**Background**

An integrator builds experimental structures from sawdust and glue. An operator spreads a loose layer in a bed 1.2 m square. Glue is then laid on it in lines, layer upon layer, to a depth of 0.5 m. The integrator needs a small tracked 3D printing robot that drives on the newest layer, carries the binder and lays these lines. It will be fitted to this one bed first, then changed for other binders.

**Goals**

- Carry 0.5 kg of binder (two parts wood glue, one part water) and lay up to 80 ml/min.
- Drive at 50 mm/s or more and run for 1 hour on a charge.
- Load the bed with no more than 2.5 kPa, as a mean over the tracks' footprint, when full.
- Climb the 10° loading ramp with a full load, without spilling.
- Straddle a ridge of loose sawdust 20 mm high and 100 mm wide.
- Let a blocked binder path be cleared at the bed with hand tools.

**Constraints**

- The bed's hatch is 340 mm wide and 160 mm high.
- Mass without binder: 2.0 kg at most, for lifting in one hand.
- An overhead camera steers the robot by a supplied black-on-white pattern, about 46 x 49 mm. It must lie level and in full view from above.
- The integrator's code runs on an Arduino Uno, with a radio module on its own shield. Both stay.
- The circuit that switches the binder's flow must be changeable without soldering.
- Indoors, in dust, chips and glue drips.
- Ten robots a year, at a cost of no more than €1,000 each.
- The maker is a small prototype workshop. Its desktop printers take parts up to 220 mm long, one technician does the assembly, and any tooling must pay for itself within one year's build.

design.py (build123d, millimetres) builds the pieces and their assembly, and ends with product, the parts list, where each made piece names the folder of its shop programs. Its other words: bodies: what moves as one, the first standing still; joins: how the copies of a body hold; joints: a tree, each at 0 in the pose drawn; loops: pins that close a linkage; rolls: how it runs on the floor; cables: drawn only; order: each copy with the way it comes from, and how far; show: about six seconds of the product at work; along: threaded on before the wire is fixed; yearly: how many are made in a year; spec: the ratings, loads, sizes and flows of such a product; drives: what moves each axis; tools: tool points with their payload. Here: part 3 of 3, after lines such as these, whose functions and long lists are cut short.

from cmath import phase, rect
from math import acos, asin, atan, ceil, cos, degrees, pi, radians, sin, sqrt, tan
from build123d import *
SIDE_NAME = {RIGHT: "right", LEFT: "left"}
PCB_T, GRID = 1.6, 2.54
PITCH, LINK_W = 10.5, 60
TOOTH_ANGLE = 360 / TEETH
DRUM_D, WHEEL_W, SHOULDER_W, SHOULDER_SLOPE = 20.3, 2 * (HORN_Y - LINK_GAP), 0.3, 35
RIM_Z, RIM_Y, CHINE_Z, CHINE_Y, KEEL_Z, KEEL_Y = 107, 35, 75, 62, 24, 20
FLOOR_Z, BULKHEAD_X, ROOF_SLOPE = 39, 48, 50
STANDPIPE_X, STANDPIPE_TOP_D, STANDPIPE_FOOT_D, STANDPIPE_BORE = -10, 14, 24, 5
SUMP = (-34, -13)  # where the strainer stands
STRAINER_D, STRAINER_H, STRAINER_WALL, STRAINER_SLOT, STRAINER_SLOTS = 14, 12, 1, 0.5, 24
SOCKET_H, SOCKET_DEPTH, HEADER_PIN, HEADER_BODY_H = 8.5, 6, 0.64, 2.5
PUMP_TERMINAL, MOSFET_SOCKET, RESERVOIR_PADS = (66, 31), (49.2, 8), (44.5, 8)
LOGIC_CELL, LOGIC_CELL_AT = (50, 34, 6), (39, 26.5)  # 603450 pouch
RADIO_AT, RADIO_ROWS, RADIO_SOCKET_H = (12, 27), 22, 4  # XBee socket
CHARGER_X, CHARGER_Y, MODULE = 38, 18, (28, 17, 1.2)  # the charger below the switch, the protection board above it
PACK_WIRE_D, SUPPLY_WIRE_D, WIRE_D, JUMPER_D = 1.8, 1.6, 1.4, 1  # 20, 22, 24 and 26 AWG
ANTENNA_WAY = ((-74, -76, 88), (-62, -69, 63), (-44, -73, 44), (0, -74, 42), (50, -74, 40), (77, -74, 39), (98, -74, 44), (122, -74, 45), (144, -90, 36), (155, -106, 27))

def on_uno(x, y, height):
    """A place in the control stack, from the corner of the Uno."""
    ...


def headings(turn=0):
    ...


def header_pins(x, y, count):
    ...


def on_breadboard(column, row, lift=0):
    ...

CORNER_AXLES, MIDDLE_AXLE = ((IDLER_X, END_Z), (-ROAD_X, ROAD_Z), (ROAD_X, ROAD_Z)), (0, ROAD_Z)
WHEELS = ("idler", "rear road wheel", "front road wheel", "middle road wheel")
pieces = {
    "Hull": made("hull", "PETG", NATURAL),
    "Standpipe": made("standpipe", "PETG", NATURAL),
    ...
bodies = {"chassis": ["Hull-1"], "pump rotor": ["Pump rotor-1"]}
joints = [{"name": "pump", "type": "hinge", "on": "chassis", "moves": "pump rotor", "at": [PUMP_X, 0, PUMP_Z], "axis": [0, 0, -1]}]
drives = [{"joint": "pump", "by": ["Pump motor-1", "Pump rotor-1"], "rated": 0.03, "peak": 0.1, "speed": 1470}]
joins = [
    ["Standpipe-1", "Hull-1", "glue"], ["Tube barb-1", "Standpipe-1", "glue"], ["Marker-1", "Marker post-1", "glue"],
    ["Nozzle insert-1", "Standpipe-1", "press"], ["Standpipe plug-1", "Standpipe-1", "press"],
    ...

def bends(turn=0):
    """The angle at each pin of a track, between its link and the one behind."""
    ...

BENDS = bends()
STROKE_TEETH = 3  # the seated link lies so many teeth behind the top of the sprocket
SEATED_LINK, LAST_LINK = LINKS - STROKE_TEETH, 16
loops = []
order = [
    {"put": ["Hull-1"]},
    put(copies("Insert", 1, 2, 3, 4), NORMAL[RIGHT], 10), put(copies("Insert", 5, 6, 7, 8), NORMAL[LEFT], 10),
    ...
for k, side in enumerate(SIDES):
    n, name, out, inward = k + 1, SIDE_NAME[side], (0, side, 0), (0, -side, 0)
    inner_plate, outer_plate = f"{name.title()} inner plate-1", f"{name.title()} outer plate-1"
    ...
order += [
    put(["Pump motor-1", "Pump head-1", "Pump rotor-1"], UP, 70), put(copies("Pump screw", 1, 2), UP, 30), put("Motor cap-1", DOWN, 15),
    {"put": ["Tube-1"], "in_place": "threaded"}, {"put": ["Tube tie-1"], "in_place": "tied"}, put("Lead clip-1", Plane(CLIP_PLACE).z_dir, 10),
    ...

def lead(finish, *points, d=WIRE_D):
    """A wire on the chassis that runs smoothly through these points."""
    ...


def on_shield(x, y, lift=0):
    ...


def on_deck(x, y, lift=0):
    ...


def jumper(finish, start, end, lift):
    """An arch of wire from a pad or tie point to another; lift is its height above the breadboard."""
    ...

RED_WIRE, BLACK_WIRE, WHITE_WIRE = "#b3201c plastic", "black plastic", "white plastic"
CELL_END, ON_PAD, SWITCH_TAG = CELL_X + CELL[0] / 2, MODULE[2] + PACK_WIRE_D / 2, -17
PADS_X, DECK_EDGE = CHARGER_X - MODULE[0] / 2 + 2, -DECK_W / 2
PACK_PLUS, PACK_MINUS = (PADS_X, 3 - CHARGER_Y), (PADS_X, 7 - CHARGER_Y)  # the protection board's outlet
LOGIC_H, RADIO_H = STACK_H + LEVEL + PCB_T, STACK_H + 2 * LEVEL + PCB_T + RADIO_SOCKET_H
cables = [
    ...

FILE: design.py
    *[lead(finish, on_deck(*pad, ON_PAD), on_deck(x + 2, pad[1] + 3, 2.5), on_deck(x, 0, 1.5), on_deck(x + 2, y - 3, 2.5), on_deck(PADS_X, y, ON_PAD), d=JUMPER_D)
      for finish, pad, x, y in ((RED_WIRE, PACK_PLUS, 18.5, CHARGER_Y - 3), (BLACK_WIRE, PACK_MINUS, 20, CHARGER_Y - 7))],
    *[lead(finish, on_uno(LOGIC_CELL_AT[0] - LOGIC_CELL[0] / 2, 20 + y, LOGIC_H + 3), on_uno(11.5, 17 + y, LOGIC_H + 3), on_uno(8.5, 14 + y, LOGIC_H + 3), d=JUMPER_D)
      for finish, y in ((RED_WIRE, -1), (BLACK_WIRE, 1))],
    *[jumper(finish, on_shield(*pin, SOCKET_H - 1), on_breadboard(13 + k, -5, -1), 4)
      for k, (finish, pin) in enumerate(zip((WHITE_WIRE, BLACK_WIRE, BLACK_WIRE, RED_WIRE), header_pins(*MOSFET_SOCKET, 4)))],
    *[jumper(finish, on_shield(RESERVOIR_PADS[0] - k * GRID, RESERVOIR_PADS[1], 1), on_breadboard(10 - k, k - 5, -1), 5 + 4 * k) for k, finish in enumerate((RED_WIRE, BLACK_WIRE))],
    # These bring 12 V to the fuse, and ground and gate to spare strips
    *[jumper(finish, on_breadboard(*start, -1), on_breadboard(*end, -1), lift) for finish, start, end, lift in (
        (RED_WIRE, (10, -2), (16, 3), 3), (BLACK_WIRE, (0, 3), (9, -1), 6), (BLACK_WIRE, (0, 1), (0, -1), 4), (WHITE_WIRE, (10, 4), (13, -1), 8))],
    # The radio's antenna lead
    lead(BLACK_WIRE, on_uno(RADIO_AT[0] - 12, RADIO_AT[1] - 5, RADIO_H + 1.5), on_uno(-6, 14, RADIO_H), *ANTENNA_WAY, d=JUMPER_D),
]

STROKE, STROKE_STEPS, PUMP_STEP = STROKE_TEETH * TOOTH_ANGLE, 18, 100


def driven(turn):
    """Both tracks, with their wheels and every pin, once the sprockets have turned so far."""
    run = turn / TOOTH_ANGLE * PITCH
    pins = [now - before for now, before in zip(bends(turn), BENDS)]
    pins[SEATED_LINK] = (headings(turn)[SEATED_LINK] - headings()[SEATED_LINK] - turn + 180) % 360 - 180
    move = {"roll": round(run, 3)}
    for name in SIDE_NAME.values():
        move |= {f"{name} sprocket": turn, **{f"{name} {what}": round(degrees(2 * run / DRUM_D), 1) for what in WHEELS[:len(CORNER_AXLES)]}}
        move |= {f"{name} pin {k + 1}": round(angle, 3) for k, angle in enumerate(pins)}
    return move


stroke, show = [driven(STROKE * k / STROKE_STEPS) for k in range(STROKE_STEPS + 1)], []
for layer in range(2):
    show += [{"move": {**move, "pump": PUMP_STEP * (layer * STROKE_STEPS + k)}, "seconds": 0.1, "steady": True} for k, move in enumerate(stroke) if k]
    show += [{"move": move, "seconds": 0.07, "steady": True} for move in reversed(stroke[:-1])]

product = {
    "name": "Tracked binder-jet construction printing robot",
    "yearly": 10,
    "pieces": pieces,
    "bodies": bodies,
    "joins": joins,
    "joints": joints,
    "loops": loops,
    "rolls": {"along": [1, 0, 0], "wheels": [[body, names[0]] for body, names in bodies.items() if body.endswith("middle road wheel")]},
    "drives": drives,
    "tools": [{"on": "Nozzle-1", "at": [STANDPIPE_X, 0, KEEL_Z], "payload_kg": 0.5}],
    "cables": cables,
    "order": order,
    "show": show,
    "spec": {
        "grams": 1700,
        "volts": 7.4, "watts": 12, "run_hours": 1,
        "flows": [{"of": "water", "bar": 0.05, "in": [*SUMP, FLOOR_Z + STRAINER_H + 1], "out": [STANDPIPE_X, 0, KEEL_Z + 1], "bore": 1.5}]},
}
